Moulding shops that make small housings, caps and technical parts need a mid-size horizontal injection moulding machine. It must take the moulds they already own and run three shifts a day in a warm, dusty hall. Setters change moulds several times a week, so moulds of different thickness must go in without rebuilding the machine. Finished parts fall out below the mould.

Moulds locate on a 101.6 mm ring and bolt to 5/8-11 UNC holes on spans of 101.6, 254, 355.6 and 508 mm. Their ejector bars sit at the centre and on a 177.8 mm cross. The sprue bush has a 12.7 mm radius. The plant supplies 460 V three-phase and water at 3 to 5 bar.

Nobody may reach a closing mould. With the operator's gate open, the clamp must stay blocked even if its controls fail.

The maker is a heavy machine builder selling 1,500 machines a year. It has no press tools for sheet parts, and its fitters align each machine on the assembly floor.

| Need | Target or limit |
|---|---|
| Clamping force | at least 1,000 kN |
| Clear space between any guide columns | at least 360 x 360 mm |
| Mould opening | at least 320 mm |
| Mould thickness | 180 to 400 mm |
| Ejection | at least 100 mm, 28 kN |
| Shot volume | at least 190 cm³ |
| Injection pressure | at least 170 MPa |
| Injection rate | at least 130 cm³/s |
| Melting rate, polystyrene | at least 18 g/s |
| Dry cycle | at most 3 s |
| Nozzle off mould centre | at most 0.2 mm |
| Rated connected load | at most 30 kW |
| Size, doors shut, slides anywhere | 5.4 x 1.4 x 2.3 m |
| Mass without oil | at most 5,000 kg |

---

**Loads that shape the machine**

Three cases govern. The mould is held shut at full force, for which I design to 1,200 kN. Melt is injected at 170 MPa or more. And a gate is opened while the clamp is still trying to close. The 3 s dry cycle and the 30 kW supply pull against each other, so the clamp comes first.

**Closing fast and holding hard**

A direct hydraulic ram for 1,000 kN at 160 bar needs 62,500 mm², a 282 mm bore. A flow of 110 L/min moves it at 29 mm/s, so 320 mm of opening takes 11 s. It would need extra fast-travel cylinders and a large prefill valve.

A five-point double toggle needs only an 80 mm cylinder. That gives 5,027 mm² x 16 MPa = 80 kN and closes the 365 mm crosshead stroke in 1.0 s. The links (230 mm rear, 290 mm front) turn this into 360 mm of platen travel. When nearly straight they multiply the force and then hold it themselves.

Each of the four front links carries 300 kN. On a 50 mm pin and a bush 59.6 mm long with a 5 mm oil groove, that is 300,000 / (50 x 54.6) = 110 MPa. I use aluminium bronze bushes, hardened 42CrMo4 pins and metered oil to every joint.

**Bars, platens and mould thickness**

Four 70 mm tie bars on 480 mm centres leave 410 mm clear. At 300 kN each they run at 78 MPa and stretch about 0.56 mm over 1.48 m, which is part of the spring that the toggle closes against.

The front end of each bar is necked, with 58 mm reliefs beside the thread and the shoulder. Unloaded to 300 kN every cycle, the relief would see an amplitude of 57 MPa. A hydraulic tensioner leaves 190 kN in the neck, so the load swings only between 190 and 300 kN, an amplitude of 21 MPa. The price is that the shoulder lifts at full force, and that its narrow ring bears about 310 MPa.

A toggle locks at one length, so the rear platen must move to suit the mould. Four geared nuts on Tr70x4 threads turn together through one ring gear, driven by one orbit motor. Separate drives could lose step and tilt the platen. The range is 150 to 450 mm.

The moving platen slides on bronze slippers over spring steel strips, so the tie bars don't carry its weight. Wedges of 1:20 set its height by 0.35 mm either way, which suits fitters who align on the floor.

**Making the shot**

Two 110/50 mm cylinders beside the barrel pull the screw forward: 15,080 mm² x 16 MPa = 241 kN. One cylinder behind the screw would have to pass its force round the screw motor and would add length.

With 170 mm stroke, a 36 mm screw sweeps 173 cm³, which is too little. A 45 mm screw reaches only 152 MPa. At 40 mm the screw gives 214 cm³ and 192 MPa. The barrel is 120 mm outside; its plain wall sees 192 x (60² + 20²) / (60² - 20²) = 240 MPa at the bore, and more beside the thermocouple wells, where its fatigue strength when hot has to be worked out. Barrel and screw are nitrided 41CrAlMo7.

A 400 cm³ radial piston motor turns the screw at 275 rpm on 110 L/min. A spherical roller thrust bearing takes the injection force.

The carriage runs on size 30 profile rails. Two 50/28 mm cylinders pull the nozzle onto the mould with 43 kN. They sit 135 mm below the axis, so the rails must carry 5.8 kN m. Shims under the slide bed set the nozzle's height, and dowels then fix the bed.

**One motor for every motion**

A 50 cm³ internal gear pump at 2,200 rpm gives 110 L/min. At 160 bar that is 29 kW of oil power. A motor rated for it continuously, with 11.75 kW of heaters, would break the 30 kW limit. Injecting needs full power for 170 / 118 = 1.4 s. A 15 kW servo motor with 170 N m peak covers the 127 N m this takes, and it can stop once the next shot is melted. Pump losses come on top, so its peak torque at 2,200 rpm and its heating over a cycle must be worked out before release. Melting lasts longer and must stay within 15 kW, which is at most 520 N m on the screw at 275 rpm.

**Keeping hands out**

Two gates slide 850 mm back inside the toggle guard, so opening them needs no extra floor. Each carries half of the roof over the mould. An open gate removes the drive's torque and closes a separate valve in the clamp's pressure line.

For failed controls there is a mechanical block. A grooved 36 mm bar travels with the moving platen, and a pawl drops into it when the operator's gate leaves. With grooves every 40 mm, the platen may travel up to 40 mm before it stops. Close to shut the toggle pushes hardest: I estimate 760 MPa on the groove wall at 16 mm from closed. With some mould thicknesses a groove wall meets the pawl nearer still, where the load is higher. At 8 mm the toggle multiplies 3.2 times instead of 2.0, which makes 1,220 MPa, more than any toughened 42CrMo4 bears. Before release the bar must therefore move to the crosshead, where the cylinder pushes with 88 kN at most, at the relief valve's 175 bar, and the pawl must be rebuilt to let the bar's bracket past. In mid-stroke the toggle moves the platen 1.5 times as far as the crosshead, so the platen may then travel 60 mm before it stops. That can still catch a hand, so the grooves must also come closer together. Toughened 42CrMo4 is needed, and this must be proved by test at full closing speed, because the impact of platen and mould comes on top of the cylinder's push.

The drop opening is a way in too: from either side of the base an arm can reach up into the mould. Before release both sides need guards interlocked like the gates; how the parts get out past them, and where their switches and cables go, has to be worked out.

**Castings, plate and bought parts**

Platens, links, crosshead and the injection housings are sand cast ductile iron; the slide bed is grey iron. At 1,500 a year patterns pay, and cores hollow the platens between two faces, which helps the mass limit. The shapes need 1 degree of draft, inside radii of about 6 mm and mostly 4 to 6 mm of stock on machined faces.

The base is welded from sawn box section and laser-cut plate, in S235 but for the S355 ways under the platens. It holds the pump bay, a tank for 170 L of oil and a 591 mm drop opening. Guards are 2 mm sheet, laser cut and folded with one inside radius, since there are no press tools. Pins, rods, nuts and bushes are turned.

Pump, motors, valves, small cylinders, rails, bearings, seals, heaters and switchgear are bought.

**Putting it together**

The base is welded, then fitted with tank fittings, pump set, cooler and manifolds. The fixed platen is bolted down. The rear platen with its cylinder and crosshead follows, then the links and the moving platen. The tie bars pass in from the clamp end and are tensioned, and the height drive is meshed. Next come slide bed, rails and injection unit, then cabinet, gates and guards.

**Check against the brief**

- Clamping force: to be tested by bar strain. Sized for 1,200 kN, with 114 MPa in the reliefs. The Tr70x4 threads behind have no preload and swing from 0 to 300 kN every cycle, an amplitude of 150,000 / 3,370 = 45 MPa at their core. VDI 2230 gives bolt threads of this size about 40 MPa, so they need a larger core or rolled roots, and then a fatigue test.
- Space between bars: met, 410 x 410 mm.
- Opening: met, 360 mm.
- Mould thickness: met, 150 to 450 mm.
- Ejection: met, 120 mm and 33 kN.
- Shot volume: met, 214 cm³.
- Injection pressure: met, 192 MPa before seal friction.
- Injection rate: 118 mm/s x 1,257 mm² = 148 cm³/s. Holding it at full pressure relies on the motor's overload, so to be tested.
- Melting rate: to be tested; I expect about 22 g/s.
- Dry cycle: to be tested. Closing takes 1.0 s; opening takes 0.9 s, because the valve passes only 120 L/min of returning oil.
- Nozzle centring: to be tested on each machine after shimming.
- Connected load: met, 15 + 11.75 = 26.75 kW and under 1 kW for controls and fans. Whatever is plugged into the auxiliary socket comes on top; more than about 2 kW there breaks the limit, so the buyer must say whether it counts.
- Size: met, 4.87 x 1.21 x 2.03 m with carriage and screw right back.
- Mass: met, 4,350 kg.
- Existing moulds: met, with the 101.6 mm ring, all four spans of 5/8-11 holes, ejector bars at the centre and on a 177.8 mm cross, and a 12.7 mm nozzle radius.
- Three shifts in a warm, dusty hall: not shown. Oil and cabinet cooling must be worked out for the hall's temperature, and the toggle bushes' wear at 110 MPa tested.
- Gate safety: not met yet, because of the grooved bar and the drop opening; once both are changed, to be tested, pawl included. The model still has the bar on the moving platen, the pawl as it was and no guards at the drop opening.

Other weak spots: the hoses bend on about three diameters, so they are bought in a tight-bend grade, whose maker must confirm that bend at 175 bar. A branch of the water main crosses the tank's cover, so the main must come off before the tank can be cleaned; the branch must be rerouted clear of it.

design.py (build123d, millimetres) builds the pieces and their assembly, and ends with product, the parts list, where each made piece names the folder of its shop programs. Its other words: bodies: what moves as one, the first standing still; joins: how the copies of a body hold; joints: a tree, each at 0 in the pose drawn; stops: copies that meet at the end of a range; loops: pins that close a linkage; couples: gears, screws, belts and cables; followers: pushed along until they touch; order: each copy with the way it comes from, and how far; show: about six seconds of the product at work; yearly: how many are made in a year; spec: the ratings, loads, sizes and flows of such a product; drives: what moves each axis; tools: tool points with their payload; harnesses: wires and cables with their ends, holds and runs, cut to length; fills: oil, gas, sand, potting or vacuum in a vessel, not drawn. Part 1 of 13:

FILE: design.py
"""Servo hydraulic injection moulding machine, 1200 kN, five-point double toggle, screw 40.

x = 0 is the fixed platen's mould face; the clamp lies toward +x and the operator stands at +y.
"Near" is the rear side of the machine (-y), "far" the operator's.
"""
import math
from functools import cache
from types import SimpleNamespace as Sizes

from build123d import *


# ---------------------------------------------------------------- sizes: general
AXIS_Z = 1190  # nozzle and platen centres above the floor
SHEET = 2  # all guards and panels; bent with the same inside radius
CORNER_GAP = 0.3  # between the flanges of a tray
PLAY = 0.06  # running and sliding fits
PRESS = Sizes(bush=0.04, large_bush=0.08, bearing=0.02, closes=0.75)  # interference; bushes over 50 are large; the share of it by which a pressed bush closes
SIDES, SIDE_NAMES = (-1, 1), ("Near", "Far")
CLEARANCE = {3: 3.4, 4: 4.5, 5: 5.5, 6: 6.6, 8: 9, 10: 11, 12: 13.5, 16: 17.5, 20: 22}
COARSE = {3: 0.5, 4: 0.7, 5: 0.8, 6: 1, 8: 1.25, 10: 1.5, 12: 1.75, 16: 2, 20: 2.5, 24: 3, 30: 3.5}
RUN_OUT = 3  # pitches of tapped hole under a screw's end
CAP_HEAD = {4: (7, 3), 5: (8.5, 4), 6: (10, 5), 8: (13, 6), 10: (16, 8), 12: (18, 10), 16: (24, 14), 20: (30, 17)}  # head, key
BUTTON_HEAD = {3: (5.7, 1.65, 2), 4: (7.6, 2.2, 2.5), 5: (9.5, 2.75, 3), 6: (10.5, 3.3, 4), 8: (14, 4.4, 5)}  # head, height, key
NUTS = {6: (10, 5.2), 12: (18, 10.8), 16: (24, 14.8)}  # flats, height
G18 = Sizes(d=9.73, pitch=0.907, deep=8)
G14 = Sizes(d=13.16, pitch=1.337, deep=12)
G38 = Sizes(d=16.66, pitch=1.337, deep=12)
G12 = Sizes(d=20.96, pitch=1.814, deep=14)
G34 = Sizes(d=26.44, pitch=1.814, deep=16)
G1 = Sizes(d=33.25, pitch=2.309, deep=18)
DRILL_POINT = 0.3  # of the diameter, at 118 degrees
EYE_BOLT = Sizes(d=24, deep=45)  # lifting threads in the castings
DRAFT, ALLOWANCE, FILLET = 1, 4, 6  # sand castings: degrees away from the parting, stock on machined faces, inside corners
SIDE_ALLOWANCE = 6  # at the parting, on faces that have draft

# ---------------------------------------------------------------- sizes: base
BASE = Sizes(x=(-2035, 1850), half=360, sole=70, sill=170, beam=680, top=780, deck=790, tail=-2085, wall=6, split=-145)
SILL = Sizes(w=200, h=100, wall=6, y=280)
POST = Sizes(w=120, wall=6, x=(-85, 630, 1790), y=300, hole=36, hole_z=72)
CROSS = Sizes(w=100, wall=6, x=(-1985, *POST.x), hole=64, hoses=(-135, -60))
CLAMP_RAIL = Sizes(w=150, h=100, wall=8, y=285)
TANK_RAIL = Sizes(w=100, wall=6, y=170)
TAIL_BEAM = Sizes(w=50, h=100, wall=4)
HOSE_BEARER = Sizes(x=(-950, -600), w=50, t=6)  # carries the clamp's hoses under the tank
TANK = Sizes(x=(-910, -151), litres=170, baffle=(110, 560, 330), drain=(-260, 60))  # baffle (y, length, height) and drain
SOCKET = Sizes(d=30, spigot=24, length=34)  # welded in, G3/8
WAY = Sizes(x=(-140, 1790), w=140, t=30)
WAY_Z = BASE.top + WAY.t
CLAMP_WALL = Sizes(x=(690, 1730), y=348, opening=((750, 1495), (215, 505)), hole=56)
PUMP_BAY = Sizes(x=(-1815, -1240, -1050), z=(210, 525, 645))
HOSE_BAY = Sizes(x=(-1816, -1185, -1048), z=(570, 688), shelf_end=-1220, notch=(-1680, -1440), notch_w=70)
END_OPENING = Sizes(w=400, z=(182, 600), lap=25)  # the pump set goes in here
MOTOR_BED = Sizes(x=(-1880, -1400), w=440, t=15)
BED_BEAM = Sizes(x=(-1990, -730), w=100, h=60, wall=5)
BEARER = Sizes(x=(-1700, -1330, -960), w=80, h=58, length=400, shim=2)
FOOT = Sizes(x=(-1960, -90, 620, 1775), y=430, w=110, reach=(-130, 50), t=20, gusset=10, toe=25)
MOUNT = Sizes(d=120, h=50, stud=16, pitch=1.5, length=70)
PUMP_PANEL = Sizes(x=(-1854, -1140), z=(173, 686), screws=((-1839, 192), (-1839, 429), (-1839, 666), (-1211, 666), (-1211, 192)))
VENT_PANEL = Sizes(x=(-1138, -1012), screws=((-1027, 225), (-1027, 545)))
VENT = Sizes(long=42, wide=8, pitch=38, rows=8, top=506, stagger=28, x=(-1203, -1113))
CLAMP_PANEL = Sizes(x=(702, 1545), z=(174, 550), screws=((725, 194), (1522, 194), (725, 528), (1522, 430)))
LINER = Sizes(w=700, h=500, screws=380)
TREAD = Sizes(x=(-720, -195), half=250, h=62, foot=30)
MANHOLE = Sizes(at=(-577, 474), d=340, bore=270, circle=310, ring=15, gasket=2, t=12)
GAUGE = Sizes(at=(-835, 523), centres=127, length=159, w=35, t=22, bolt=12, thread=12, way=5)
OIL_PROBE = Sizes(at=(-870, 411), gland=(-998, 358), d=8, length=100, flats=27, head=(20, 34))
FILLER_AT = (-820, 290)
WATER = Sizes(at=(-617, 717), length=365, h=60, depth=70, row=50, pitch=52, ways=6, returns=2, inlets=(-100, 80), screws=(340, 18), gallery=15)
THROAT_WATER = Sizes(at=(-893, 721), length=100, h=36, ports=(-14, 22), screws=80)
WATER_PIPE = Sizes(d=26.9, wall=2.6, bend=55, y=-416, z=155, x=(-1065, -180), rise=110, tee=-603, upper=378, clamps=(-790, -655), hole=18)
WATER_ELBOW = Sizes(d=36, socket=12, at=18, slope=42, tail=62, notch=(34, 228))
HOSE_TAIL = Sizes(d=13, length=38, flats=22, bore=8)
WATER_DRAIN = (-1960, 400)  # from the oil cooler
PIPE_CLAMP = Sizes(w=30, length=62, screws=42, plate=10)
WATER_VALVE = Sizes(x=-303, w=70, socket=15, tails=27, coil=(36, 112), foot=(-58, 30), pad=12)
BREATHER = Sizes(at=(-272, 675), hole=22)
SOCKET_BOX = Sizes(at=(-1912, 442), w=112, h=142, depth=105)
LUBE = Sizes(plate=((1560, 1730), (400, 490)), oil=(1617, 452), grease=(1725, 466), w=100, depth=105, heads=(110, 132), neck=60, neck_h=14, out=56, leads=((1617, 428), (1700, 428)),
             outlets=((1587, 428), (1700, 454)), clip=(1470, -240))

# ---------------------------------------------------------------- sizes: clamp
TIE_BAR = Sizes(d=70, pitch=480, neck=64, lead=4, nose=80, thread_from=1410, end=1830)
BAR_RELIEF = Sizes(d=58, radius=3, thread=(-180, -156), shoulder=(-14, 0))  # under the thread's root
BAR_PULLER = Sizes(d=30, deep=45)  # a hydraulic tensioner stretches the neck by this thread while the nut is run down, and leaves 190 kN in it
PLATEN = Sizes(w=610, corner=25, ring=101.6, tap=15.875, tap_deep=32, leg=(225, 305), rib=54, block=184)
MOULD_HOLES = ((50.8, 127), (50.8, 177.8), (50.8, 254), (127, 127), (127, 177.8), (127, 254), (177.8, 177.8))  # 5/8-11 UNC, SPI pattern
PLATEN_THREADS = {round(PLATEN.tap, 2): 2.309, EYE_BOLT.d: COARSE[EYE_BOLT.d]}
MOULD = Sizes(low=150, high=450, now=200)
FIXED = Sizes(t=190, cone=300, throat=120, land=35, foot=140, flange=40, toe=355, bolts=(80, 664), pad=((140, 260), 5), hollow=(-122, -68), hub=290)
FRONT_NUT = Sizes(d=110, h=70)
RETAINER = Sizes(w=120, t=12, screws=96, bore=66)
MOVING = Sizes(t=130, boss=120, boss_end=220, pivot=300, gusset=140, ledge=25, crown=320, rib=(275, 300), plate=66, fork=240, neck=60, pad=50, window=((176, -105), 120, 56), clips=(40, (-275, -310)))
MOVING_CORES = Sizes(x=(42, 86), channels=((-123, 48), (0, 110), (123, 48)), pocket=((-30, 30), (160, 254)))  # channels by z and height; the pockets by y and z
BAR_BUSH = Sizes(d=85, length=90)
SHOE = Sizes(length=120, w=80, t=20, screws=70, groove=64, feeds=(100, 50))
WEAR_STRIP = Sizes(x=(110, 958), w=90, t=2, screws=830)  # hardened, under the moving platen
WEDGE = Sizes(length=104, t=10, slope=1 / 20, travel=7, oil=38, leg=-312, keeper=(50, (-17, 42), 8), screws=(30, 32), jack=-3.5)  # sets the platen's height by 0.35 either way
REAR = Sizes(t=180, w=630, h=630, pivot=280, bore=90, knee=120, gusset=190, hollow=(54, 120), hub=190, strip=200, root=-20)
HEIGHT_STOP = Sizes(length=40, w=80, h=40, screws=44)
TOGGLE = Sizes(rear=230, front=290, short=115, knee=(170, 55), rear_z=305, front_z=255, head_z=120, stroke=365)
LINK = Sizes(eye=100, waist=72, small_eye=68, inner=(48, 80), middle=(80.2, 139.8), outer=(140, 172), short=95.6, bridge=((84, 137), (-8, 32)), web=(62, 115), chamber=56,
             cutter=20, oil_way=10, tooling=120)
BIG_PIN = Sizes(d=50, bush=60, half=LINK.outer[1], feeds=(-110, 110), keeper=(60, 20, 46), screws=(36, 36))
SMALL_PIN = Sizes(d=32, bush=40, half=LINK.inner[1], feeds=(0,), keeper=(36, 12, 32), screws=(20, 24))
KEEPER = Sizes(t=6, pin_end=14, root=0.5)
CROSSHEAD = Sizes(x=(-45, 45), arm=56, fork=82, boss=80, rod=40, bush=50, tooling=(350, 24))
ROD_STUD = Sizes(d=30, pitch=2, deep=32)  # of the crosshead's guide rods
SUPPORT = Sizes(reach=480, length=436, w=66, t=30, saddle=TIE_BAR.d + 0.2)
CYLINDER = Sizes(bore=80, tube=100, rod=50, flange=175, flange_t=30, screws=140, head=120, head_t=70, cap_t=50, spigot=15, piston=60, stays=86, stay=16)
SEAL = Sizes(deep=5, w=7, groove=8, land=12, lip=0.7)  # u-cups and piston rings
WIPER = Sizes(deep=4, w=4, groove=4.2, land=6, lip=0.5)
GUIDE_RING = Sizes(deep=1.5, w=9.5, groove=9.7, land=12, gap=0.4, clamp=28, injection=-15)  # gap: between the metal faces beside it, on the diameter
O_RING = Sizes(cord=3.5, deep=3, groove=4.6, land=7)  # on the cylinders' spigots
OIL_GROOVE = Sizes(w=5, deep=1, hole=4, channel=6)  # in bushes, shoes and pins
TOMMY = Sizes(d=8, at=14)  # holes by which guide rods are screwed tight
DOWEL = Sizes(d=12, length=50)
ROD_END = Sizes(d=36, pitch=3, nut=31, flats=55, inside=55, pilot=(38, 16), spanner=(46, (8, 28)), pins=(12, 8))
PISTON_RING = Sizes(bore=38, cord=2.5, deep=2, groove=3.4)  # the O-ring between rod and piston
LEAD_IN = Sizes(length=4, rod=1.5, bore=1)  # for the seals, on the radius
GEARS = Sizes(module=3, nut=40, ring=186, pinion=20, backlash=0.2, ring_z=(6, 36), ring_bore=470, pinion_at=309.3)
GEAR_NUT = Sizes(face=40, hub=90, h=75, room=40.3, cap_t=16, post=55, spacer=22)
RING_ROLLER = Sizes(d=50, flange=62, h=42)
ORBIT = Sizes(spigot=82.55, holes=106.4, shaft=25, key=8, keyway=3.3, body=92, length=150, posts=(295, 85), plate=(110, 210))  # SAE A
EJECTOR = Sizes(stroke=120, plate=(255, 295), bridge=(305, 335), cross=88.9, rod=25, hole=27, pillar=35, pillar_y=140, rod_thread=16, stud=18, pillar_thread=20, pillar_stud=30, half=170, h=100,
                bridge_half=180, clip=-22)
EJECT_CYL = Sizes(bore=55, rod=32, thread=24, pitch=2, d=70, length=195, flange=96, flange_t=20, screws=72, gland=30, piston=30, ports=(55, 170), boss=48)

# ---------------------------------------------------------------- sizes: injection unit (x from the feed throat, z from the axis)
THROAT_X = -1225
CARRIAGE = Sizes(forward=195, back=155, y=180, z=-135, bore=50, rod=28, d=62, length=455, cap=20, piston=40, head=76, head_t=80, flange=(88, 80), screws=(64, 56), valve=(-125, 228, 110))
CLEVIS = Sizes(w=88, h=60, t=20, ear=44, gap=26, pin_at=45, pin=20, thread=16, screws=66)
SLIDE_BED = Sizes(x=(-1777, -430), half=240, z=910, t=50, floor=22, seat=26, boss=44, eye=12, bolt_y=90, pad=(135, 205), rim=12, kerb=(-1045, 78), shoulder=3)
RAIL = Sizes(x=-1335, y=170, length=800, w=28, h=26, waist=20.5, pitch=80, holes=10, top=42, blocks=(-275, -15), screws=(52, 72))  # size 30
HOUSING = Sizes(x=(-230, 70), y=150, d=160, bore=110, seat=(-110, 190), half=68, nose=85, web=70, tower=105, top=235, sole=-188, foot=(-330, 30), walls=(52, 44),
                sides=(-246, 256), deck=(-202, 92), dish=((-95, 25), (80, 165), 68), niche=(66, (105, 205), 70), bridge=(-168, 67), shoe=100)
INJECT = Sizes(stroke=170, rod=50, piston=60, flange=30, gland=40, cap=30, circle=136, nose=(96, 14))
BORE_MOUTH = Sizes(d=114, deep=(43, 28), ramp=5)  # the ports open into it, clear of the piston's seal on its way in
GUIDE_BAR = Sizes(d=40, y=170, z=-120, end=-575, seat=36, deep=36, pilot=25)
CHEEK = Sizes(y=216, z=(-144, -54), screws=(-128, -70))  # the housing's arms that carry the guide bars' rear ends
TAIL_BAR = Sizes(t=16, half=236, foot=(202, -179), throat=((70, -148), (135, -100)))  # the motor passes through its throat
THRUST = Sizes(x=-300, length=220, d=190, waist=170, beam=58, flange=230, flange_t=30, boss=68, boss_t=90, window=(44, 26, -62), shoulder=102, rear_seat=152, neck=80, bore=131, nipple=140)
SHAFT = Sizes(nose=30, collar=(35, 60), collar_d=100, end=195)  # from the thrust housing's face
FRONT_BEARING, THRUST_BEARING, REAR_BEARING = (70, 110, 20), (60, 130, 42), (60, 95, 18)  # 6014, 29412, NU1012
BEARING_COVER = Sizes(d=172, t=15, spigot=35, circle=152, shim=0.5)
SHAFT_SEAL = (70, 90, 10)
OIL_MOTOR = Sizes(spigot=140, circle=200, flange_t=20, case=170, star=145, pot=80, pot_at=95, case_end=148, valve=120, length=260, port_at=205, port_gap=62, port_z=75, shaft=40, spline=65, shaft_l=85)
RISER = Sizes(d=28, wall=3, h=255, bend=56, reach=76, socket=16, swing=85, thread=G34, stop=22)  # in cutting ring fittings
BARREL = Sizes(d=120, bore=40, spigot=100, x=(-150, 880), thread=95, pitch=2, nut=130, recess=56, recess_t=8, circle=90, feed=(56, 38), tail=(70, -235))  # the tail covers the flights when the screw is back
SCREW = Sizes(d=39.9, lead=40, turns=21, start=-30, land=4, feed=27, meter=35, zones=(10, 16), end=-340, pilot=15, groove=34, root=1.5, ring=12, circle=55)
SPLINE = Sizes(count=8, minor=32, major=38, w=6, play=0.04, tip_play=0.4, chip_room=(39, 6))  # ISO 14, 8 x 32 x 38, on the screw and on its motor
BARREL_KEY = Sizes(x=152, length=70, w=20, h=12, deep=7.5, way=(80, 11, 6))  # way: length, depth and corners in the housing
NUT_LOCK = Sizes(lip=8, slit=2, root=20, spread=25, pin=(8, 12))  # the barrel nut's slit ends at root from the axis; its screws stand spread degrees to each side
TIP = Sizes(stem=21, stud=18, pitch=1.5, deep=30, seat=8, ring=32, ring_bore=30, lift=5, root=2, d=38, head=40, wings=3, wing=6, floor=21.5, corner=6)  # its thread is left-handed, so that the drag of the melt tightens it
END_CAP = Sizes(gap=1, flange=35, nose=60, length=90, channel=10)
NOZZLE = Sizes(d=30, pitch=2, deep=25, flats=36, hex=15, length=90, radius=12.7, orifice=3)
BAND = Sizes(x=(295, 440, 595, 745), d=BARREL.d, w=120, t=12, box=45)
CAP_BAND = Sizes(x=(929,), d=END_CAP.nose, w=40, t=4, box=22)
NOZZLE_BAND = Sizes(x=(987,), d=NOZZLE.d, w=30, t=4, box=16)
BAND_CLAMP = Sizes(w=20, slit=4, lift=6, screw=5)
BARREL_COVER = Sizes(x=(192, 830), half=120, z=(-102, 112), bevel=25, brackets=(275, 578), bracket_t=12, screw_z=15, vents=(325, 58), vent_rows=((0, 4), (60, 6)), hole=9, grid=14)
PURGE = Sizes(length=370, half=135, z=(-112, 147), bevel=20, toe=(-104, -80), gap=6, swing=96)
PURGE_HINGE = Sizes(w=180, leaf=40, t=3, axis=8, d=14, pin=6, screws=(28, 150))
PURGE_SWITCH = Sizes(at=(-240, 1222), w=31, t=22, bracket=(80, 48, 3), gap=3, screws=(22, 38), actuator=(44, 14, 24))
DRIVE_COVER = Sizes(x=(-1075, -236), half=240, z=(-185, -147, 137, 195), top_bevel=50, low_bevel=38, slot=(-946, 34), screw_x=(-295, -545), screw_z=-125, floor=(-338, 401), tongue=(-242, 212))
COUPLING_GUARD = Sizes(x=(-674, -150), y=(-92, 70), low=86, gap=3, screws=((-212, -81), (-176, -81)), tongue_screws=(-650, 76), notch=12)
SHUTTER = Sizes(length=460, w=27, t=12, slit=1, lift=1, corner=15, screws=120)
HOPPER = Sizes(d=450, neck=70, t=1.2, flange=130, flange_t=6, screws=100, neck_h=57, cone_h=363, rim=12, h=515, lid_skirt=18, radius=3)
LID_HANDLE = Sizes(length=120, h=30, d=8, wall=0, bend=12)
FEED = Sizes(size=(210, 146, 55), screws=(170, 104), sink=31, bore=56, slide=(-45, 205), slide_w=84, slide_t=8, slot=(84.4, 8.3), travel=60, pin=(60, 32), pin_d=6)
INJ_BLOCK = Sizes(x=(-220, -115), y=(-305, -145), z=(95, 275), screws=(80, 55), screw_y=-192.5, ports=((-275, 118), (-245, 165)), inlet=120, outlet=(-235, 68), valve=(-180, 235), cartridge=-272)
UNIT_RISERS = {"inject": (14, -195, -194), "suck back": (14, -172.5, -184), "tank": (16, -159, -214), "pressure": (8, -138.5, -192)}  # bore, x and y between manifold and housing
UNIT_WAYS = Sizes(low=-88, high=80, lane=65, front=50, crossings=(-142, -157), carriage=((38, 44, CARRIAGE.z), (56, 62, -121)), water=(-45, (45, 62), 150), d=8)
FACE_SEAL = Sizes(bore=17, cord=2.5, seat=22, deep=1.9)
PORT_SEAL = Sizes(bore=12, cord=2, seat=16, deep=1.5)
BACK_PRESSURE = Sizes(at=(-262, 172), size=(76, 120, 98), screws=(44, 90), knobs=(30, 74), cap=(27, 8), port_deep=20)
BACK_PRESSURE_WAYS = {"inject": (8, -245, 143), "tank": (10, -245, 165), "screw motor": (5, -288, 165)}  # bore, y and z of its inlet, outlet and pilot
JUNCTION = Sizes(x=(-255, 100), z=(-185, -30), y=-240, depth=140, bosses=(-200, 50), boss_z=-60, lip=24, screws=(90, -16))
JUNCTION_GASKET = Sizes(w=10, t=6, pressed=4)
THROAT_PIPE = Sizes(d=14, wall=3, at=((165, -45), (138, -45)), h=100, reach=135, drop=52, bend=28, swing=-53, thread=G14, stop=14, fitting=28, flats=22, way=8)

# ---------------------------------------------------------------- sizes: lubrication and sensors
DISTRIBUTOR = Sizes(size=(72, 24, 20), screws=56, outlets=((-10, 1), (10, 1), (0, -1)), union=(10, 12), platen=(176, (10, 120)), link=(105, -8, 205), clip=(186, 200))
LUBE_FITTING = Sizes(flats=11, h=12, axis=7, reach=16, tube=(4, 2.5), main=(6, 4))
LUBE_WAYS = Sizes(d=8, oil=28, y=182, link=260, across=170, grease=-150)  # drilled in the rear platen
NIPPLE = Sizes(d=10, pitch=1, deep=5.5, flats=11, h=3, cup=6, hole=9)  # DIN 3405; hole: leads the gun's needle nozzle through a cover
TRANSDUCER = Sizes(d=25, flange=(26, 52, 6), screws=40, rod=6, thread=10, hole=14, slider=20, ends=(20, 30), spare=5, plug=(75, 30), clamp=130, ejector=68, injection=(105, 120))
TRANSDUCER_LUG = Sizes(x=-208, w=60, top=140)
TRANSDUCER_ARM = Sizes(w=24, t=6, screws=30, end=12)
PROXIMITY = Sizes(d=12, pitch=1, length=65, nut=(17, 4), gap=1, stop_z=28, marks=(4, 12, 6))
CARRIAGE_CAM = Sizes(x=-1220, y=236, size=(100, 86, 6), screws=(50, 11), slot=36, switch=(-204, 74), bracket=(36, 6, 62), bracket_screws=20)  # the switch looks over the bed's wall
THERMOCOUPLE = Sizes(d=12, pitch=1.5, deep=8, well=(6, 28), h=40, limiter=730)  # bayonet, in the barrel
SMALL_THERMOCOUPLE = Sizes(d=6, pitch=1, deep=6, h=12)  # in end cap and nozzle

# ---------------------------------------------------------------- sizes: guards
GATE = Sizes(x=(-70, 1000), z=(745, 1633), y=535, lip=25, hood=110, travel=850, rollers=(40, 900), carrier=(-44, 940), bar=(50, 12), stop=(40, 30, 25))
GATE_WINDOW = Sizes(x=(100, 872), z=(950, 1442), bevel=70, lap=18, t=5)
HANDLE = Sizes(x=-34, z=1128, centres=275, d=20, wall=0, bend=20, reach=35)
GATE_POST = Sizes(x=-140, inner=310, z=(875, GATE.z[1] - 2 * SHEET), skirt=372, screws=(930, 1545), stop=(-108, 1266), switch=(-95, 1538))
GATE_ROOF = Sizes(gap=6, lip=18)  # each gate carries half of it
GATE_RIB = Sizes(t=10, corner=4)  # stiffens the corner between a gate and its roof
FRONT_GUARD = Sizes(half=340, low=1505, cap=1618)  # joins the gate posts over the fixed platen, and caps them
APRON = Sizes(w=446, h=94)  # the tank's front wall rises through the deck and shuts the way under the fixed platen
FLOOR = Sizes(z=744, skirt=718, kerb=762, apron=(508, 713), screws=(700, 500), gland=(1700, 440))  # sheets between the base and the guards
STAND = Sizes(x=(-118, 1000, 1800), w=40, wall=3, y=464, top=1610, bow=1580, arm=30, arm_z=727, arm_end=564, plate=(50, 92, 8), screws=60)
TRACK = Sizes(x=(-136, 1900), w=20, h=40, z=(770, 1590), groove=(11, 6), roller=44, roller_w=10)
GUARD = Sizes(x=(975, 2360), z=(708, 1672), y=570, bevel=130, lip=25, flange=60, seam=2170, under=1827, brow=30, screw_y=540, screw_x=(1130, 2030), screw_z=(900, 1480))
HATCH = Sizes(at=(1427, 1150), size=(498, 653), opening=(454, 590), screws=(414, 622), window=(228, 550), corner=30, pane=(256, 578, 4))
VALVE_COVER = Sizes(x=(1012, 1754), z=(558, 706), lugs=(1070, 1690), lug=(30, 150, 10))
ACTUATOR = Sizes(x=-60, size=(22, 44, 8), head=(22, 30), screws=32, adjust=4)  # coded, set 3 from its gate switch
CLINCH = Sizes(hole=6.4, d=8.7, h=2, shank=0.9)  # M5, wherever a screw goes into sheet
SAFETY_BAR = Sizes(y=340, z=866, d=36, root=24, length=890, stud=20, first=125, pitch=40, groove=20, ramp=10, grooves=18)
BAR_ANCHOR = Sizes(x=(20, 120), out=55, h=72, screws=(64, 48), sink=18, deep=35)
PAWL = Sizes(t=16, pivot=(425, 896), eye=12.5, reach=(-112, 81), nose=(-26, 35), saddle=25, tail=8, lift=12, cheek=40, gap=17, top=925, heel=(312, 880), cheek_out=18,
             foot=(168, 110, 30), sink=15, screws=(136, 70))
GATE_CAM = Sizes(flat=24, rise=18, h=50, t=25, y=495)
TOWER = Sizes(at=(2040, 450), d=70, pole=60, base=108, lens=54, h=340, circle=54)

# ---------------------------------------------------------------- sizes: power and control
SERVO = Sizes(x=-1435, height=132, frame=224, length=480, spigot=180, circle=215, shaft=42, shaft_l=82, feet=(280, 254), feet_x=-1645, foot_t=25)
BELL = Sizes(length=165, d=250, waist=160, flange=18)
COUPLING = Sizes(z=(38, 152), d=80, hub=45, spider=76)  # size 38
PUMP = Sizes(spigot=127, holes=181, shaft=31.75, shaft_l=56, d=150, length=180, flange_t=20, outlet=75, swing=-120)  # SAE C
SUCTION = Sizes(d=60, bore=50, flange=(76, 102, 12), screws=(42.9, 77.8), spigot=62, hose=(22, 150, 72), nipple=(-62, 40), thread=(2, 22), strainer=(110, 220), band=20)  # SAE flange 2
RETURN_FILTER = Sizes(at=(215, 450), d=150, t=15, bowl=(95, 230), circle=126, head=60)
MAIN_BLOCK = Sizes(at=(-275, 530), size=(144, 220, 90), screws=((15, 95), (15, -95), (-52, 40), (-52, -40)), sink=7, pad=20, p=45, t=-15, inlet=-60, sensor=-16, unit=25, cooler=76)
CLAMP_BLOCK = Sizes(at=(1420, 625), size=(560, 100, 100), screws=((-225, -36), (225, -36), (-70, 36), (48, 36)), valves=(-132, 85), ports=(-260, 215, 258), rows=(34, 77), small_rows=(26, 56),
                    small=30, large=-3, tank=(-62, -15), lanes=(13, 30, 52))
HOSE_BLOCK = Sizes(at=(-1155, 740), size=(120, 100, 130), bevel=24, screws=(50, 42), ports=(40, 100))
OIL_PIPE = Sizes(d=28, wall=3, bend=56, thread=G34, stop=22, fitting=44, flats=41, way=19)  # with cutting ring fittings
NG6 = Sizes(body=(65, 46, 46), coil=(45, 74), h=83.5, bolts=((-20.25, 15.5), (20.25, 16.25), (20.25, -16.25), (-20.25, -15.5)), ports=((1.25, -10.4), (-7.55, 0), (1.25, 10.4), (9.95, 0)), port=7)  # ISO 4401
NG10 = Sizes(body=(92, 70, 68), coil=(63, 102), h=103.5, bolts=((-27, 23), (27, 23), (27, -23), (-27, -23)), ports=((0, 16.7), (-10.3, 1.6), (-23.8, -9.5), (10.3, 1.6), (23.8, -9.5)), port=11)  # ISO 4401
CARTRIDGE = Sizes(d=33, pitch=2, deep=20, nose=(25, 58), chamber=(30, 44))
INTERLOCK_VALVE = Sizes(w=60, z=(26, 116), flats=36, coil=(45, 110), plug=(80, 52))  # in the pressure line of the clamp
DN25 = Sizes(bore=25, d=37, thread=G1, end=85, elbow=50, flats=46, pipe=32)
DN19 = Sizes(bore=19, d=29, thread=G34, end=75, elbow=40, flats=36, pipe=25)  # two-wire hose of the tight-bend grade, and its swaged ends
DN10 = Sizes(bore=10, d=16.5, thread=G38, end=50, elbow=30, flats=22, pipe=14)
COOLER = Sizes(at=(-1528, 500), d=120, length=560, stand=75, feet=(280, 150), oil=380, water=56)
CABINET = Sizes(x=-1020, z=580, w=1400, h=760, depth=242, rim=25, door=16, lip=12, swing=180, screws=(1300, 500), screw_z=-70, hinges=(-260, 260), gasket=(18, 19))
HINGE = Sizes(d=16, length=40, pin=8, pin_h=25, reach=14, web=6, back=4.5)
MULLION = Sizes(w=60, length=750, t=12, lead_in=6, face=CABINET.h - 2 * CABINET.rim - 2, screws=730)
LOCK = Sizes(d=22, edge=60, length=CABINET.door + MULLION.t, shaft=12, square=8, tongue=(45, 18, 3), ramp=(28, 20, 8))
EARTH_STUD = Sizes(d=6, length=16, flange=(22, 2), lug=1, washer=(6.4, 11, 0.7), teeth=12, floor=((560, 190), (-560, 190), (430, 42)), door=(230, 330))
PANEL = Sizes(w=270, z=(1130, 1615), y=440, depth=110, screen=(220, 420), screws=(1200, 1480))


# ---------------------------------------------------------------- sizes: switchgear
def rail_unit(w, h, depth, nose, shoulder, *mouths):
    """A unit for the 35 mm rail. Its terminals are named row by row: rear top, rear bottom, front top, front bottom."""
    return Sizes(w=w, h=h, depth=depth, nose=nose, shoulder=shoulder, mouths=[row.split() for row in mouths])


def numbered(count, prefix=""):
    return " ".join(f"{prefix}{k + 1}" for k in range(count))


CHASSIS = Sizes(size=(1200, 700), t=3, studs=(1140, 620), stand=12, boss=25)
DUCT = Sizes(w=40, h=80, t=1.5, slot=20, pitch=25, step=40, rows=(325, 105, -115), spines=(-470, 350), short=170, power=25, control=56, signal=70, bunch=6)
DIN_RAIL = Sizes(w=35, h=7.5, t=1, foot=27, catch=0.7, long=770, wide=270, strip=208, short=84, end=7, gap=8)
STRIP = Sizes(long=46, ways=32, short=9, pitch=5.2, entry=23, stop=6)
TERMINAL_ROW = {ways: rail_unit(ways * STRIP.pitch + 2 * STRIP.stop, 47.7, 47.5, 33.4, 37, numbered(ways), numbered(ways)) for ways in (STRIP.long, STRIP.ways, STRIP.short)}
BREAKER = {poles: rail_unit(18 * poles, 85, 70, 45, 46, "1 3 5"[:2 * poles], "2 4 6"[:2 * poles]) for poles in (1, 2, 3)}
DRIVE_CONTACTOR = rail_unit(55, 114, 130, 68, 91, "1 3 5", "2 4 6", "A1 A2")
HEATING_CONTACTOR = rail_unit(45, 85, 97, 45, 68, "1 3 5 7", "2 4 6 8", "A1 A2")
POWER_SUPPLY = rail_unit(85, 125, 128, 110, 115, "L1 L2 L3 PE", "", "", "P1 P2 M1 M2")
SOLID_STATE_RELAY = rail_unit(22.5, 110, 105, 70, 80, "L", "T", "A1 A2")
SAFETY_RELAY = rail_unit(22.5, 100, 115, 80, 70, "", "", "A1 A2 S11 S12 S21 S22", "13 14 23 24 33 34")
LIMITER = rail_unit(22.5, 100, 115, 80, 70, "", "", "A1 A2 13 14", "T1 T2")
POTENTIAL_BLOCK = rail_unit(66, 48, 40, 26, 34, numbered(12), numbered(12, "B"))
EARTH_BAR = rail_unit(90, 48, 40, 26, 34, numbered(6), numbered(6, "B"))
CONTROLLER = rail_unit(300, 120, 85, 90, 70, "", "", f"FLOW PRESSURE COMMON P M {numbered(7, 'I')} {numbered(3, 'LAMP')} {numbered(9, 'A')} {numbered(4, 'S')}",
                       f"{numbered(6, 'H')} {numbered(14, 'Q')} {numbered(14, 'T')}")
GEAR = {  # piece: its sizes and the tags of its copies
    "Drive breaker": (BREAKER[3], "F1"), "Heating breaker": (BREAKER[3], "F2"), "Socket breaker": (BREAKER[3], "F3"), "Supply breaker": (BREAKER[3], "F4"),
    "Small breaker": (BREAKER[1], "F5 F6 F7 F8"), "Zone breaker": (BREAKER[2], numbered(4, "F1")),
    "Drive contactor": (DRIVE_CONTACTOR, "K1"), "Heating contactor": (HEATING_CONTACTOR, "K2"), "Solid state relay": (SOLID_STATE_RELAY, numbered(6, "V")),
    "Temperature limiter": (LIMITER, "B1"), "Safety relay": (SAFETY_RELAY, "S1 S2"), "Power supply": (POWER_SUPPLY, "G1"), "Controller": (CONTROLLER, "A1"),
    "Potential block": (POTENTIAL_BLOCK, "P M"), "Earth bar": (EARTH_BAR, "PE"),
    "Long terminal row": (TERMINAL_ROW[STRIP.long], "X0 X1"), "Terminal row": (TERMINAL_ROW[STRIP.ways], "X2 X3"), "Short terminal row": (TERMINAL_ROW[STRIP.short], "X4"),
}
GEAR_ROWS = (("F1 F2 F3 F4", "PE", "G1", "F7 F8", "A1"), ("K1", "K2", numbered(4, "F1"), "F5 F6", *numbered(6, "V").split(), "B1", "S1 S2", "P M"))  # from the right
COMB = Sizes(h=14, z=(5, 17), poles=(12, 8), pin=(4, 10))
MAIN_SWITCH = Sizes(at=(110, 60), body=(90, 70, 75), shaft=12, hole=14, screws=72, knob=56, pitch=16, entry=40)
SERVO_DRIVE = Sizes(at=(490, 30), w=210, h=315, plate=350, depth=192, screws=(170, 335))
RESISTOR = Sizes(at=(-1730, 340), length=360, plate=390, w=70, depth=45, screws=376, box=(60, 55), entry=150, gland=(20, 6))  # in the pump bay, so that its heat stays out of the cabinet
TRANSFORMER = Sizes(at=(140, -225), w=150, h=125, depth=135, screws=(122, 90))
FILTER_FAN = Sizes(v=(-235, 255), grille=204, cutout=177, front=24, back=30, fan=(150, 105), screws=190)
BOARD = Sizes(at=(-350, -210), size=(200, 70), t=1.6, screws=(188, 58), stand=10, channels=14, pitch=5.08, sockets=(83, 40, -40))


# ---------------------------------------------------------------- sizes: wiring
GLANDS = {16: Sizes(flats=19, h=23, thread=8, cable=5.5), 20: Sizes(flats=24, h=28, thread=9, cable=12.5), 25: Sizes(flats=30, h=34, thread=9, cable=18),
          40: Sizes(flats=50, h=46, thread=12, cable=28.5), 50: Sizes(flats=60, h=52, thread=12, cable=35)}
GLAND_PITCH = 1.5
CLIPS = {4: Sizes(name="Tube clip", w=12, band=1.5, screw=11, thread=(5, 8)), 5: Sizes(name="Cable clip", w=12, band=1.5, screw=11, thread=(5, 8)),
         6: Sizes(name="Oil main clip", w=12, band=1.5, screw=11, thread=(5, 8)), 10: Sizes(name="Twin cable clip", w=12, band=1.5, screw=13, thread=(5, 8)),
         13: Sizes(name="Conduit clip", w=12, band=2, screw=15, thread=(5, 8)), 17: Sizes(name="Hose clip", w=15, band=2, screw=18, thread=(6, 10)),
         35: Sizes(name="Trunk clip", w=15, band=2.5, screw=28, thread=(6, 10))}
GROMMET = Sizes(hole=40, bore=28, d=44, lip=2.5)
LEAD_HOLE = 16  # behind units whose cable leaves at the back
LEAD_BUSH = Sizes(bore=12.5, flange=(19, 1.5))
ENTRY_Z = 280
ENTRY_HOLES = {16: 26, 20: 32, 25: 40, 50: 84}  # by gland, wide enough that no cable rubs the sheet
BAY_ENTRIES = {"trunk": (50, -1040), "oil probe": (16, -1233), "fan": (16, -1265), "socket": (20, -1300), "motor": (25, -1345), "resolver": (16, -1500), "sensor": (16, -1535)}  # gland and x, pump bay to cabinet
TRUNK = Sizes(box=(14, 45), clip=(-1690, 752), slope=35)  # cabinet to junction box
HEATER_RUN = Sizes(box=(-30, 45), cover=(312, -62), under=(-72, -98), earth=-98)
VALVE_RUN = Sizes(x=(-140, -105, -70, -35, 0), out=95)
INTERLOCKS = ("rear", "front")
SWITCH_RUN = Sizes(x=-80, clip_z=890, stop_z=1020, fork_z=(840, 770), post_z=620, hole=32, y=420, cabinet=(340, 440))
CLAMP_RUN = Sizes(y=430, z=680, wall=(1300, 630), tower=(1660, 630), grommet=(1080, 620))
SUPPLY_ENTRY = (-40, 60)
SOCKET_RUN = Sizes(x=(-1620, -1850), z=215)
SENSOR_RUN = Sizes(cable=4.4, lead=3, way=(1560, 1300), way_z=803, z=125, twin_z=40, rear=(28, 145), plate=30, ejector=170,
                   box=(-17, 55), bridge=(-215, -108), deck=(-180, 160), side=-200)


# ---------------------------------------------------------------- the toggle's geometry
def corner(a, b, opposite):
    """The angle between the sides a and b of a triangle."""
    return math.acos((a * a + b * b - opposite * opposite) / (2 * a * b))


def toggle_pins():
    """The five pins of the upper link set with the clamp open, as (x, height above the axis), and the platen's stroke."""
    t = TOGGLE
    tilt = math.asin((t.rear_z - t.front_z) / (t.rear + t.front))
    locked = (t.rear + t.front) * math.cos(tilt)
    pivot = MOULD.now + MOVING.pivot + locked
    arm, lean = math.hypot(*t.knee), math.atan2(t.knee[1], t.knee[0])

    def swung(length, angle):
        return pivot - length * math.cos(angle), t.rear_z - length * math.sin(angle)

    knee = swung(arm, tilt + lean)
    head = knee[0] + math.sqrt(t.short**2 - (knee[1] - t.head_z) ** 2) + t.stroke
    run, drop = pivot - head, t.rear_z - t.head_z
    angle = math.atan2(drop, run) - corner(arm, math.hypot(run, drop), t.short) - lean
    elbow = swung(t.rear, angle)
    front = elbow[0] - math.sqrt(t.front**2 - (t.front_z - elbow[1]) ** 2)
    return Sizes(rear=(pivot, t.rear_z), elbow=elbow, front=(front, t.front_z), knee=swung(arm, angle + lean), head=(head, t.head_z), opening=front - pivot + locked)


PINS = toggle_pins()
MOVING_X = PINS.front[0] - MOVING.pivot
REAR_X = PINS.rear[0] + REAR.pivot

# ---------------------------------------------------------------- sketches and features
ADD, CUT = Mode.ADD, Mode.SUBTRACT
CENTRE = ((0, 0),)


def mid(width, at=0):
    return at - width / 2, at + width / 2


def extent(span):
    return span[-1] - span[0]


def middle(span):
    return (span[0] + span[-1]) / 2


def both(span):
    """A span and its mirror image."""
    return (-span[1], -span[0]), span


def two(a, b=0):
    return [(-a / 2, -b / 2), (a / 2, b / 2)]


def four(a, b=None):
    b = a if b is None else b
    return [(a / 2, b / 2), (-a / 2, b / 2), (-a / 2, -b / 2), (a / 2, -b / 2)]


def circle_of(d, count, start=0):
    return [(p.position.X, p.position.Y) for p in PolarLocations(d / 2, count, start).local_locations]


def frame(u, v):
    return [(u[0], v[0]), (u[1], v[0]), (u[1], v[1]), (u[0], v[1])]


def mirrored(half):
    """A section from its right half."""
    return [*half, *[(-p[0], *p[1:]) for p in reversed(half)]]


def outline(points, radius=0):
    """A closed sketch; a third number on a point is that corner's radius."""
    with BuildSketch() as sketch:
        Polygon(*[p[:2] for p in points], align=None)
        for p in points:
            if r := p[2] if len(p) > 2 else radius:
                fillet(sketch.vertices().sort_by_distance((*p[:2], 0))[0], r)
    return sketch.sketch


def pad(sketch, span, along="z", mode=ADD):
    """Extrudes a sketch between two heights along an axis. Its coordinates are (y, z), (x, z) or (x, y)."""
    low, high = sorted(span)
    plane = {"x": Plane.YZ.offset(low), "y": Plane.XZ.offset(-high), "z": Plane.XY.offset(low)}[along]
    extrude(plane.location * sketch, high - low, dir=plane.z_dir, mode=mode)


def drafted(sketch, span, along="z", parting=0, mode=ADD, floor=0):
    """Like pad, but it tapers away from the parting, a pocket twice as much; floor is the radius round its far end."""
    sense, plane = {"x": (1, Plane.YZ), "y": (-1, Plane.XZ), "z": (1, Plane.XY)}[along]
    start = sorted((*span, parting))[1]
    halves = []
    for length in (sense * (end - start) for end in span if end != start):
        half = extrude(sketch, abs(length), dir=(0, 0, 1), taper=DRAFT * (2 if mode == CUT else 1), mode=Mode.PRIVATE)
        half = half.solid().fillet(floor, half.edges().group_by(Axis.Z)[-1]) if floor else half
        halves.append(half if length > 0 else half.mirror(Plane.XY))
    add(plane.offset(sense * start).location * (Part() + halves), mode=mode)


def taper(height):
    return round(height * math.tan(math.radians(DRAFT)) + 0.05, 1)


def discs(d, at=CENTRE):
    with BuildSketch() as sketch:
        with Locations(*at):
            Circle(d / 2)
    return sketch.sketch


def grown(span, by=ALLOWANCE):
    return span[0] - by, span[1] + by


def blend(casting, radius=FILLET, where=lambda spot: True):
    """Rounds a casting's inside corners."""
    normals = {}
    for face in casting.faces():
        for edge in face.edges():
            normals.setdefault(edge, []).append(face.normal_at(edge @ 0.5))
    corners = [edge for edge, n in normals.items() if n[0].get_angle(n[-1]) > 10 and where(edge @ 0.5) and casting.part.is_inside(edge @ 0.5 + (n[0] - n[-1]) * 0.2)]
    fillet(corners, radius)


def cored(sketch, span, along):
    """A hollow with rounded ends."""
    with BuildPart() as hollow:
        pad(sketch, span, along)
        layers = hollow.edges().group_by(getattr(Axis, along.upper()))
        fillet(layers[0] + layers[-1], FILLET)
    add(hollow.part, mode=CUT)


def milled(side, at, **spans):
    """A machined face of a casting: all beyond it goes, within the spans that are given."""
    spans[side[1]] = (at, 2000) if side[0] == "+" else (-2000, at)
    return Sizes(side=side.upper(), at=at, box=[spans.get(k, mid(4000)) for k in "xyz"])


def milled_pair(axis, span, **spans):
    return [milled(sign + axis, at, **spans) for sign, at in zip("-+", span)]


def machined(casting, faces):
    add(casting)
    add([Solid.make_box(*map(extent, face.box), Plane(tuple(span[0] for span in face.box))) for face in faces], mode=CUT)


def prism(points, span, along="z", radius=0, mode=ADD):
    pad(outline(points, radius), span, along, mode)


def block(x, y, z, radius=0, along="z", mode=ADD):
    u, v, span = {"x": (y, z, x), "y": (x, z, y), "z": (x, y, z)}[along]
    prism(frame(u, v), span, along, radius, mode)


def boss(d, span, along="z", at=CENTRE, mode=ADD):
    pad(discs(d, at), span, along, mode)


def bore(d, span, along="z", at=CENTRE):
    boss(d, span, along, at, CUT)


def hexagon(flats, span, along="z", at=CENTRE, mode=ADD):
    with BuildSketch() as sketch:
        with Locations(*at):
            RegularPolygon(flats / 2, 6, major_radius=False)
    pad(sketch.sketch, span, along, mode)


def slots(length, width, span, along="z", at=CENTRE, mode=CUT, turn=0):
    with BuildSketch() as sketch:
        with Locations(*at):
            SlotOverall(length, width, rotation=turn)
    pad(sketch.sketch, span, along, mode)


def turned(profile, along="z", mode=ADD):
    """Revolves a half section, given as (radius, height)."""
    plane, axis = {"z": (Plane.XZ, Axis.Z), "x": (Plane.YX, Axis.X), "y": (Plane.XY, Axis.Y)}[along]
    revolve(plane.location * outline(profile), axis, mode=mode)


def stepped(start, *steps, hole=0, edge=1):
    """A shaft or sleeve along z from its steps (diameter, end), chamfered at both ends."""
    points, z = [], start
    for d, end in steps:
        points += [(d / 2, z), (d / 2, end)]
        z = end
    first, last = points[0][0], points[-1][0]
    turned([(hole / 2, start), (first - edge, start), (first, start + edge), *points[1:-1], (last, z - edge), (last - edge, z), (hole / 2, z)])


def thread_to(d, pitch, shoulder):
    """The steps of a thread and its relief before a shoulder."""
    return (d, shoulder - 2 * pitch), (d - 1.5 * pitch, shoulder)


def thread_from(d, pitch, shoulder, length):
    return (d - 1.5 * pitch, shoulder + 2 * pitch), (d, shoulder + length)


def tommy_hole(d, z=TOMMY.at):
    bore(TOMMY.d, mid(d), "y", [(0, z)])


def ring_groove(d, size, z):
    turned(frame((d / 2 - size.deep, d / 2), mid(size.groove, z)), mode=CUT)


def rod_grooves(d, guide_z, wiper_z):
    for size, z in ((GUIDE_RING, guide_z), (SEAL, SEAL.land), (WIPER, wiper_z)):
        bore(d + 2 * size.deep, mid(size.groove, z))


def box_section(w, h, wall, span, along):
    prism(four(w, h), span, along, 2 * wall)
    prism(four(w - 2 * wall, h - 2 * wall), span, along, wall, CUT)


def fold_section(points, t=SHEET, radius=None):
    """The section of a bent sheet: points follow one face, and the metal lies to their left."""
    line = [Vector(*p) for p in points]
    ways = [(b - a).normalized() for a, b in zip(line, line[1:])]
    face, back, r = [], [], radius or t
    for p, a, b in zip(line, [ways[0], *ways], [*ways, ways[-1]]):
        turn = a.cross(b).Z
        q = p + Vector(-a.Y - b.Y, a.X + b.X) * (t / (1 + a.dot(b)))
        radii = (0, 0) if abs(turn) < 1e-6 else (r + t, r) if turn > 0 else (r, r + t)
        face.append((p.X, p.Y, radii[0]))
        back.append((q.X, q.Y, radii[1]))
    return face + back[::-1]


def folded(points, span, along, t=SHEET):
    prism(fold_section(points, t), span, along)


def tray(points, flanges, t=SHEET):
    """A panel with its outer face on z = 0 and a flange bent toward -z on each edge that has a height. Points run anticlockwise.
    Where two flanges meet, the bends end in a relief and the flanges close the corner."""
    line = [Vector(*p) for p in points]
    ways = [(b - a).normalized() for a, b in zip(line, line[1:] + line[:1])]
    setback = [2 * t if h else 0 for h in flanges]
    flat = [p + (ways[k] * setback[k - 1] - ways[k - 1] * setback[k]) / ways[k - 1].cross(ways[k]).Z for k, p in enumerate(line)]
    relief = [t / 2 * bool(h and flanges[k - 1]) for k, h in enumerate(flanges)]
    wing = [t - CORNER_GAP if r and abs(ways[k].dot(ways[k - 1])) < 0.01 else -r for k, r in enumerate(relief)]
    prism([(p.X, p.Y) for p in flat], (-t, 0))
    for k, (a, way, h) in enumerate(zip(flat, ways, flanges)):
        if h:
            n = (k + 1) % len(flat)
            length, plane = (flat[n] - a).length, Plane(a, (way.Y, -way.X, 0), way)
            with BuildSketch() as bend:
                with Locations((0, 2 * t)):
                    Circle(2 * t)
                    Circle(t, mode=CUT)
                Rectangle(2 * t, 2 * t, align=Align.MIN, mode=Mode.INTERSECT)
            extrude(plane.offset(relief[k]).location * bend.sketch, length - relief[k] - relief[n], dir=way)
            extrude(plane.offset(-wing[k]).location * outline(frame((t, 2 * t), (2 * t, h))), length + wing[k] + wing[n], dir=way)


def tube_path(size, *points):
    return Sizes(d=size.d, wall=size.wall, bend=size.bend, points=points)


def bent_tube(tube):
    with BuildLine() as path:
        FilletPolyline(*tube.points, radius=tube.bend)
    with BuildSketch() as section:
        Circle(tube.d / 2)
        if tube.wall:
            Circle(tube.d / 2 - tube.wall, mode=CUT)
    sweep(Plane(tube.points[0], z_dir=Vector(tube.points[1]) - Vector(tube.points[0])).location * section.sketch, path.wire())


def spline_section(play=0, tip_play=0):
    """Straight-sided splines, centred on their minor diameter."""
    with BuildSketch() as section:
        with PolarLocations(0, SPLINE.count):
            Rectangle(SPLINE.major, SPLINE.w - play, align=(Align.MIN, Align.CENTER))
        Circle((SPLINE.major - tip_play) / 2, mode=Mode.INTERSECT)
        Circle((SPLINE.minor - play) / 2)
    return section.sketch


def splined(span):
    pad(discs(2 * SPLINE.major) - spline_section(SPLINE.play, SPLINE.tip_play), span, mode=CUT)


def gear_teeth(teeth, span):
    """Involute teeth of 20 degrees, one of them centred on +x."""
    m, pressure = GEARS.module, math.radians(20)
    pitch = m * teeth / 2
    base, root, tip = pitch * math.cos(pressure), pitch - 1.25 * m, pitch + m
    radii = [max(base, root) + (tip - max(base, root)) * k / 4 for k in range(5)]

    def spot(r, tooth, side):
        roll = math.acos(min(base / r, 1))
        half = (math.pi * m / 2 - GEARS.backlash) / (2 * pitch) + math.tan(pressure) - pressure - math.tan(roll) + roll
        angle = 2 * math.pi * tooth / teeth + side * half
        return r * math.cos(angle), r * math.sin(angle), 0

    edges = []
    for k in range(teeth):
        edges += [Edge.make_spline([Vector(spot(r, k, side)) for r in radii]) for side in SIDES]
        edges += [Edge.make_line(spot(tip, k, -1), spot(tip, k, 1)), Edge.make_line(spot(root, k, 1), spot(root, k + 1, -1))]
        edges += [Edge.make_line(spot(root, k, side), spot(base, k, side)) for side in SIDES if base > root]
    pad(Face(Wire(edges)), span)


# ---------------------------------------------------------------- seats: z points away from the face that a piece sits on
def seat(origin, out, x_dir):
    return Plane(origin, x_dir, out).location


def near(x, z, y=-BASE.half):
    return seat((x, y, z), (0, -1, 0), (1, 0, 0))


def far(x, z, y=BASE.half):
    return seat((x, y, z), (0, 1, 0), (-1, 0, 0))


def either(x, z, y):
    return [near(x, z, -y), far(x, z, y)]


def ahead(x, y=0, z=0):
    return seat((x, y, z), (1, 0, 0), (0, 1, 0))


def behind(x, y=0, z=0):
    return seat((x, y, z), (-1, 0, 0), (0, -1, 0))


def under(x, y, z):
    return seat((x, y, z), (0, 0, -1), (1, 0, 0))


def spread(seats, points=CENTRE, z=0):
    return [s * Pos(*p, z) for s in seats for p in points]


FASTENINGS = []


def screws(kind, d, length, grip, seats, holes=CENTRE, body="frame"):
    """A pattern of screws on each seat. Their heads bear grip above it; body is one name, or one for each seat."""
    bodies = [body] * len(seats) if isinstance(body, str) else body
    name = f"{kind} M{d}x{length}"
    first = sum(len(f.places) for f in FASTENINGS if f.name == name) + 1
    places = spread(seats, holes, grip)
    FASTENINGS.append(Sizes(name=name, kind=kind, d=d, length=length, grip=grip, seats=seats, holes=holes, places=places,
                            bodies=[b for b in bodies for _ in holes], copies=[f"{name}-{first + k}" for k in range(len(places))]))
    return FASTENINGS[-1]


def drill(places, d, span):
    with Locations(*spread(places, z=middle(span))):
        Cylinder(d / 2, extent(span), mode=CUT)


def seen_from(place, places):
    return [place.inverse() * p for p in places]


def clearance_holes(fastening, place=None, sink=0):
    """Through holes in the piece that is held; without a place it stands on the first seat."""
    f = fastening
    heads = spread([Pos()], f.holes, f.grip) if place is None else seen_from(place, f.places)
    drill(heads, CLEARANCE[f.d], (-f.grip, 0))
    if sink:
        drill(heads, CAP_HEAD[f.d][0] + (1 if f.d < 10 else 2), (0, sink))


def tapped_holes(place, *fastenings):
    for f in fastenings:
        drill(seen_from(place, f.places), f.d, (-f.length - RUN_OUT * COARSE[f.d], -f.grip))

def dowel_holes(place, dowels, below=0, above=0):
    drill(seen_from(place, dowels), DOWEL.d, (-below, DOWEL.length + above))


def port_depth(size):
    return size.deep + math.ceil(RUN_OUT * size.pitch)


def ports(place, seats, size):
    drill(seen_from(place, seats), size.d, (-port_depth(size), 0))


def drilling(mouth, d, depth, thread=None, plugged=False):
    """One straight passage of a manifold, from a seat on its face."""
    return Sizes(mouth=mouth, d=d, depth=depth, thread=thread, plugged=plugged)


def both_levels(place):
    """A seat for the upper link set, and the same for the lower one."""
    return [place, Rot(180, 0, 0) * place]


def drillings_in(place, drillings):
    return [Sizes(**{**vars(hole), "mouth": place.inverse() * hole.mouth}) for hole in drillings]


def passages(drillings):
    tools = []
    for hole in drillings:
        r, point = hole.d / 2, DRILL_POINT * hole.d * (hole.d <= 25)
        mouth = [(hole.thread.d / 2, 0), (hole.thread.d / 2, -port_depth(hole.thread)), (r, -port_depth(hole.thread))] if hole.thread else [(r, 0)]
        tools.append(hole.mouth * revolve(Plane.XZ.location * outline([(0, 0), *mouth, (r, -hole.depth), (0, -hole.depth - point)]), mode=Mode.PRIVATE))
    add(tools, mode=CUT)


CAP, BUTTON, HEX, GRUB = "Cap screw", "Button screw", "Hex bolt", "Set screw"
ON_AXIS = Pos(0, 0, AXIS_Z)

# base
NEAR_WALL_AT, FAR_WALL_AT = near(0, 0), near(0, 0, BASE.half - BASE.wall)
CLAMP_WALLS_AT = [near(0, 0, -CLAMP_WALL.y), near(0, 0, CLAMP_WALL.y - BASE.wall)]
END_WALL_AT = behind(BASE.x[0])
DECK_AT = Pos(0, 0, BASE.top)
SILLS_AT = [Pos(0, s * SILL.y, BASE.sole + SILL.h / 2) for s in SIDES]
BEAM_Z = middle((BASE.beam, BASE.top))
CLAMP_RAILS_AT = [Pos(0, -CLAMP_RAIL.y, BEAM_Z), Pos(0, CLAMP_RAIL.y, BEAM_Z) * Rot(180, 0, 0)]
TANK_RAILS_AT = [Pos(0, s * TANK_RAIL.y, BEAM_Z) for s in SIDES]
WAYS_AT = [Pos(0, s * CLAMP_RAIL.y, WAY_Z - WAY.t / 2) for s in SIDES]
BEARERS_AT = [Pos(x, 0, BASE.deck + BED_BEAM.h) for x in BEARER.x]
FEET_AT = [Pos(x, s * FOOT.y, MOUNT.h) * Rot(0, 0, 90 - 90 * s) for s in SIDES for x in FOOT.x]
MOTOR_BED_AT = Pos(middle(MOTOR_BED.x), 0, BASE.sill)
MANHOLE_AT = near(*MANHOLE.at)
TREAD_AT = Pos(middle(TREAD.x), 0, BASE.deck)
END_PANEL_AT = behind(BASE.x[0], 0, middle(END_OPENING.z))
PUMP_PANEL_SCREWS = screws(BUTTON, 8, 12, SHEET, [NEAR_WALL_AT], PUMP_PANEL.screws)
VENT_PANEL_SCREWS = screws(BUTTON, 8, 12, SHEET, [NEAR_WALL_AT], VENT_PANEL.screws)
CLAMP_PANELS_AT = [CLAMP_WALLS_AT[0], near(0, 0, CLAMP_WALL.y + SHEET)]
CLAMP_PANEL_SCREWS = [screws(BUTTON, 8, 12, SHEET, [either(x, z, CLAMP_WALL.y)[k] for x, z in CLAMP_PANEL.screws]) for k in (0, 1)]
END_PANEL_SCREWS = screws(BUTTON, 8, 12, SHEET, [END_PANEL_AT], four(END_OPENING.w + END_OPENING.lap, extent(END_OPENING.z) - 2 * END_OPENING.lap))
POSTS_AT = [Pos(x, s * POST.y, BASE.sill) * Rot(0, 0, 180 * (k % 2)) for s in SIDES for k, x in enumerate(POST.x)]
LINERS_AT = [face(x + s * POST.w / 2, 0, middle((BASE.sill, BASE.beam))) for x, s, face in zip(POST.x, (1, -1, 1), (ahead, behind, ahead))]
LINER_SCREWS = [screws(BUTTON, 6, 10, SHEET, [place], four(2 * POST.y, LINER.screws)) for place in LINERS_AT]
TREAD_SCREWS = screws(BUTTON, 6, 10, SHEET, [TREAD_AT], four(extent(TREAD.x) - 2 * TREAD.foot, 2 * TREAD.half + TREAD.foot))
MANHOLE_SCREWS = screws(HEX, 10, 25, MANHOLE.t + MANHOLE.gasket, spread([MANHOLE_AT], z=MANHOLE.ring), circle_of(MANHOLE.circle, 6, 30))
OIL_PROBE_AT = near(*OIL_PROBE.at)
SOCKETS_AT = [under(*TANK.drain, BASE.sill), far(*WATER_DRAIN)]

# water and lubrication
WATER_AT, THROAT_WATER_AT = near(*WATER.at), near(*THROAT_WATER.at)
WATER_Y = -BASE.half - WATER.row
WATER_OUTLETS = [Pos(WATER.at[0] + (k - (WATER.ways - 1) / 2) * WATER.pitch, WATER_Y, WATER.at[1] + WATER.h / 2) for k in range(WATER.ways)]
WATER_INLETS = [Pos(WATER.at[0] + x, WATER_Y, WATER.at[1] - WATER.h / 2) * Rot(0, 180, 0) for x in WATER.inlets]
THROAT_PORTS = [Pos(THROAT_WATER.at[0] + x, WATER_Y, THROAT_WATER.at[1]) * place for x in THROAT_WATER.ports for place in both_levels(Pos(0, 0, THROAT_WATER.h / 2))]
THROAT_TAP_AT, STRAINER_AT, *THROAT_RETURN = THROAT_PORTS
WATER_SCREWS = screws(CAP, 8, 70, WATER.depth - 6, [WATER_AT], [(x, WATER.screws[1]) for x in mid(WATER.screws[0])])
WATER_END = (WATER.length - (WATER.ways - 1) * WATER.pitch + WATER.gallery) / 2  # from an end face to just past the first tap
WATER_DRILLINGS = [drilling(behind(-WATER.length / 2, 0, WATER.row), WATER.gallery, WATER_END + (WATER.returns - 1) * WATER.pitch, G38, True),  # return
                   drilling(ahead(WATER.length / 2, 0, WATER.row), WATER.gallery, WATER_END + (WATER.ways - WATER.returns - 1) * WATER.pitch, G38, True),  # supply
                   *[drilling(s, 10, WATER.h / 2, G38) for s in seen_from(WATER_AT, WATER_OUTLETS + WATER_INLETS)]]
THROAT_WATER_DRILLINGS = [drilling(s, 10, THROAT_WATER.h / 2, G38) for s in seen_from(THROAT_WATER_AT, THROAT_PORTS)]
WATER_PIPE_AT = Pos(WATER_PIPE.x[0], WATER_PIPE.y, WATER_PIPE.z)
WATER_PIPE_PATH = tube_path(WATER_PIPE, (0, 0, 0), (extent(WATER_PIPE.x), 0, 0), (extent(WATER_PIPE.x), 0, WATER_PIPE.rise))
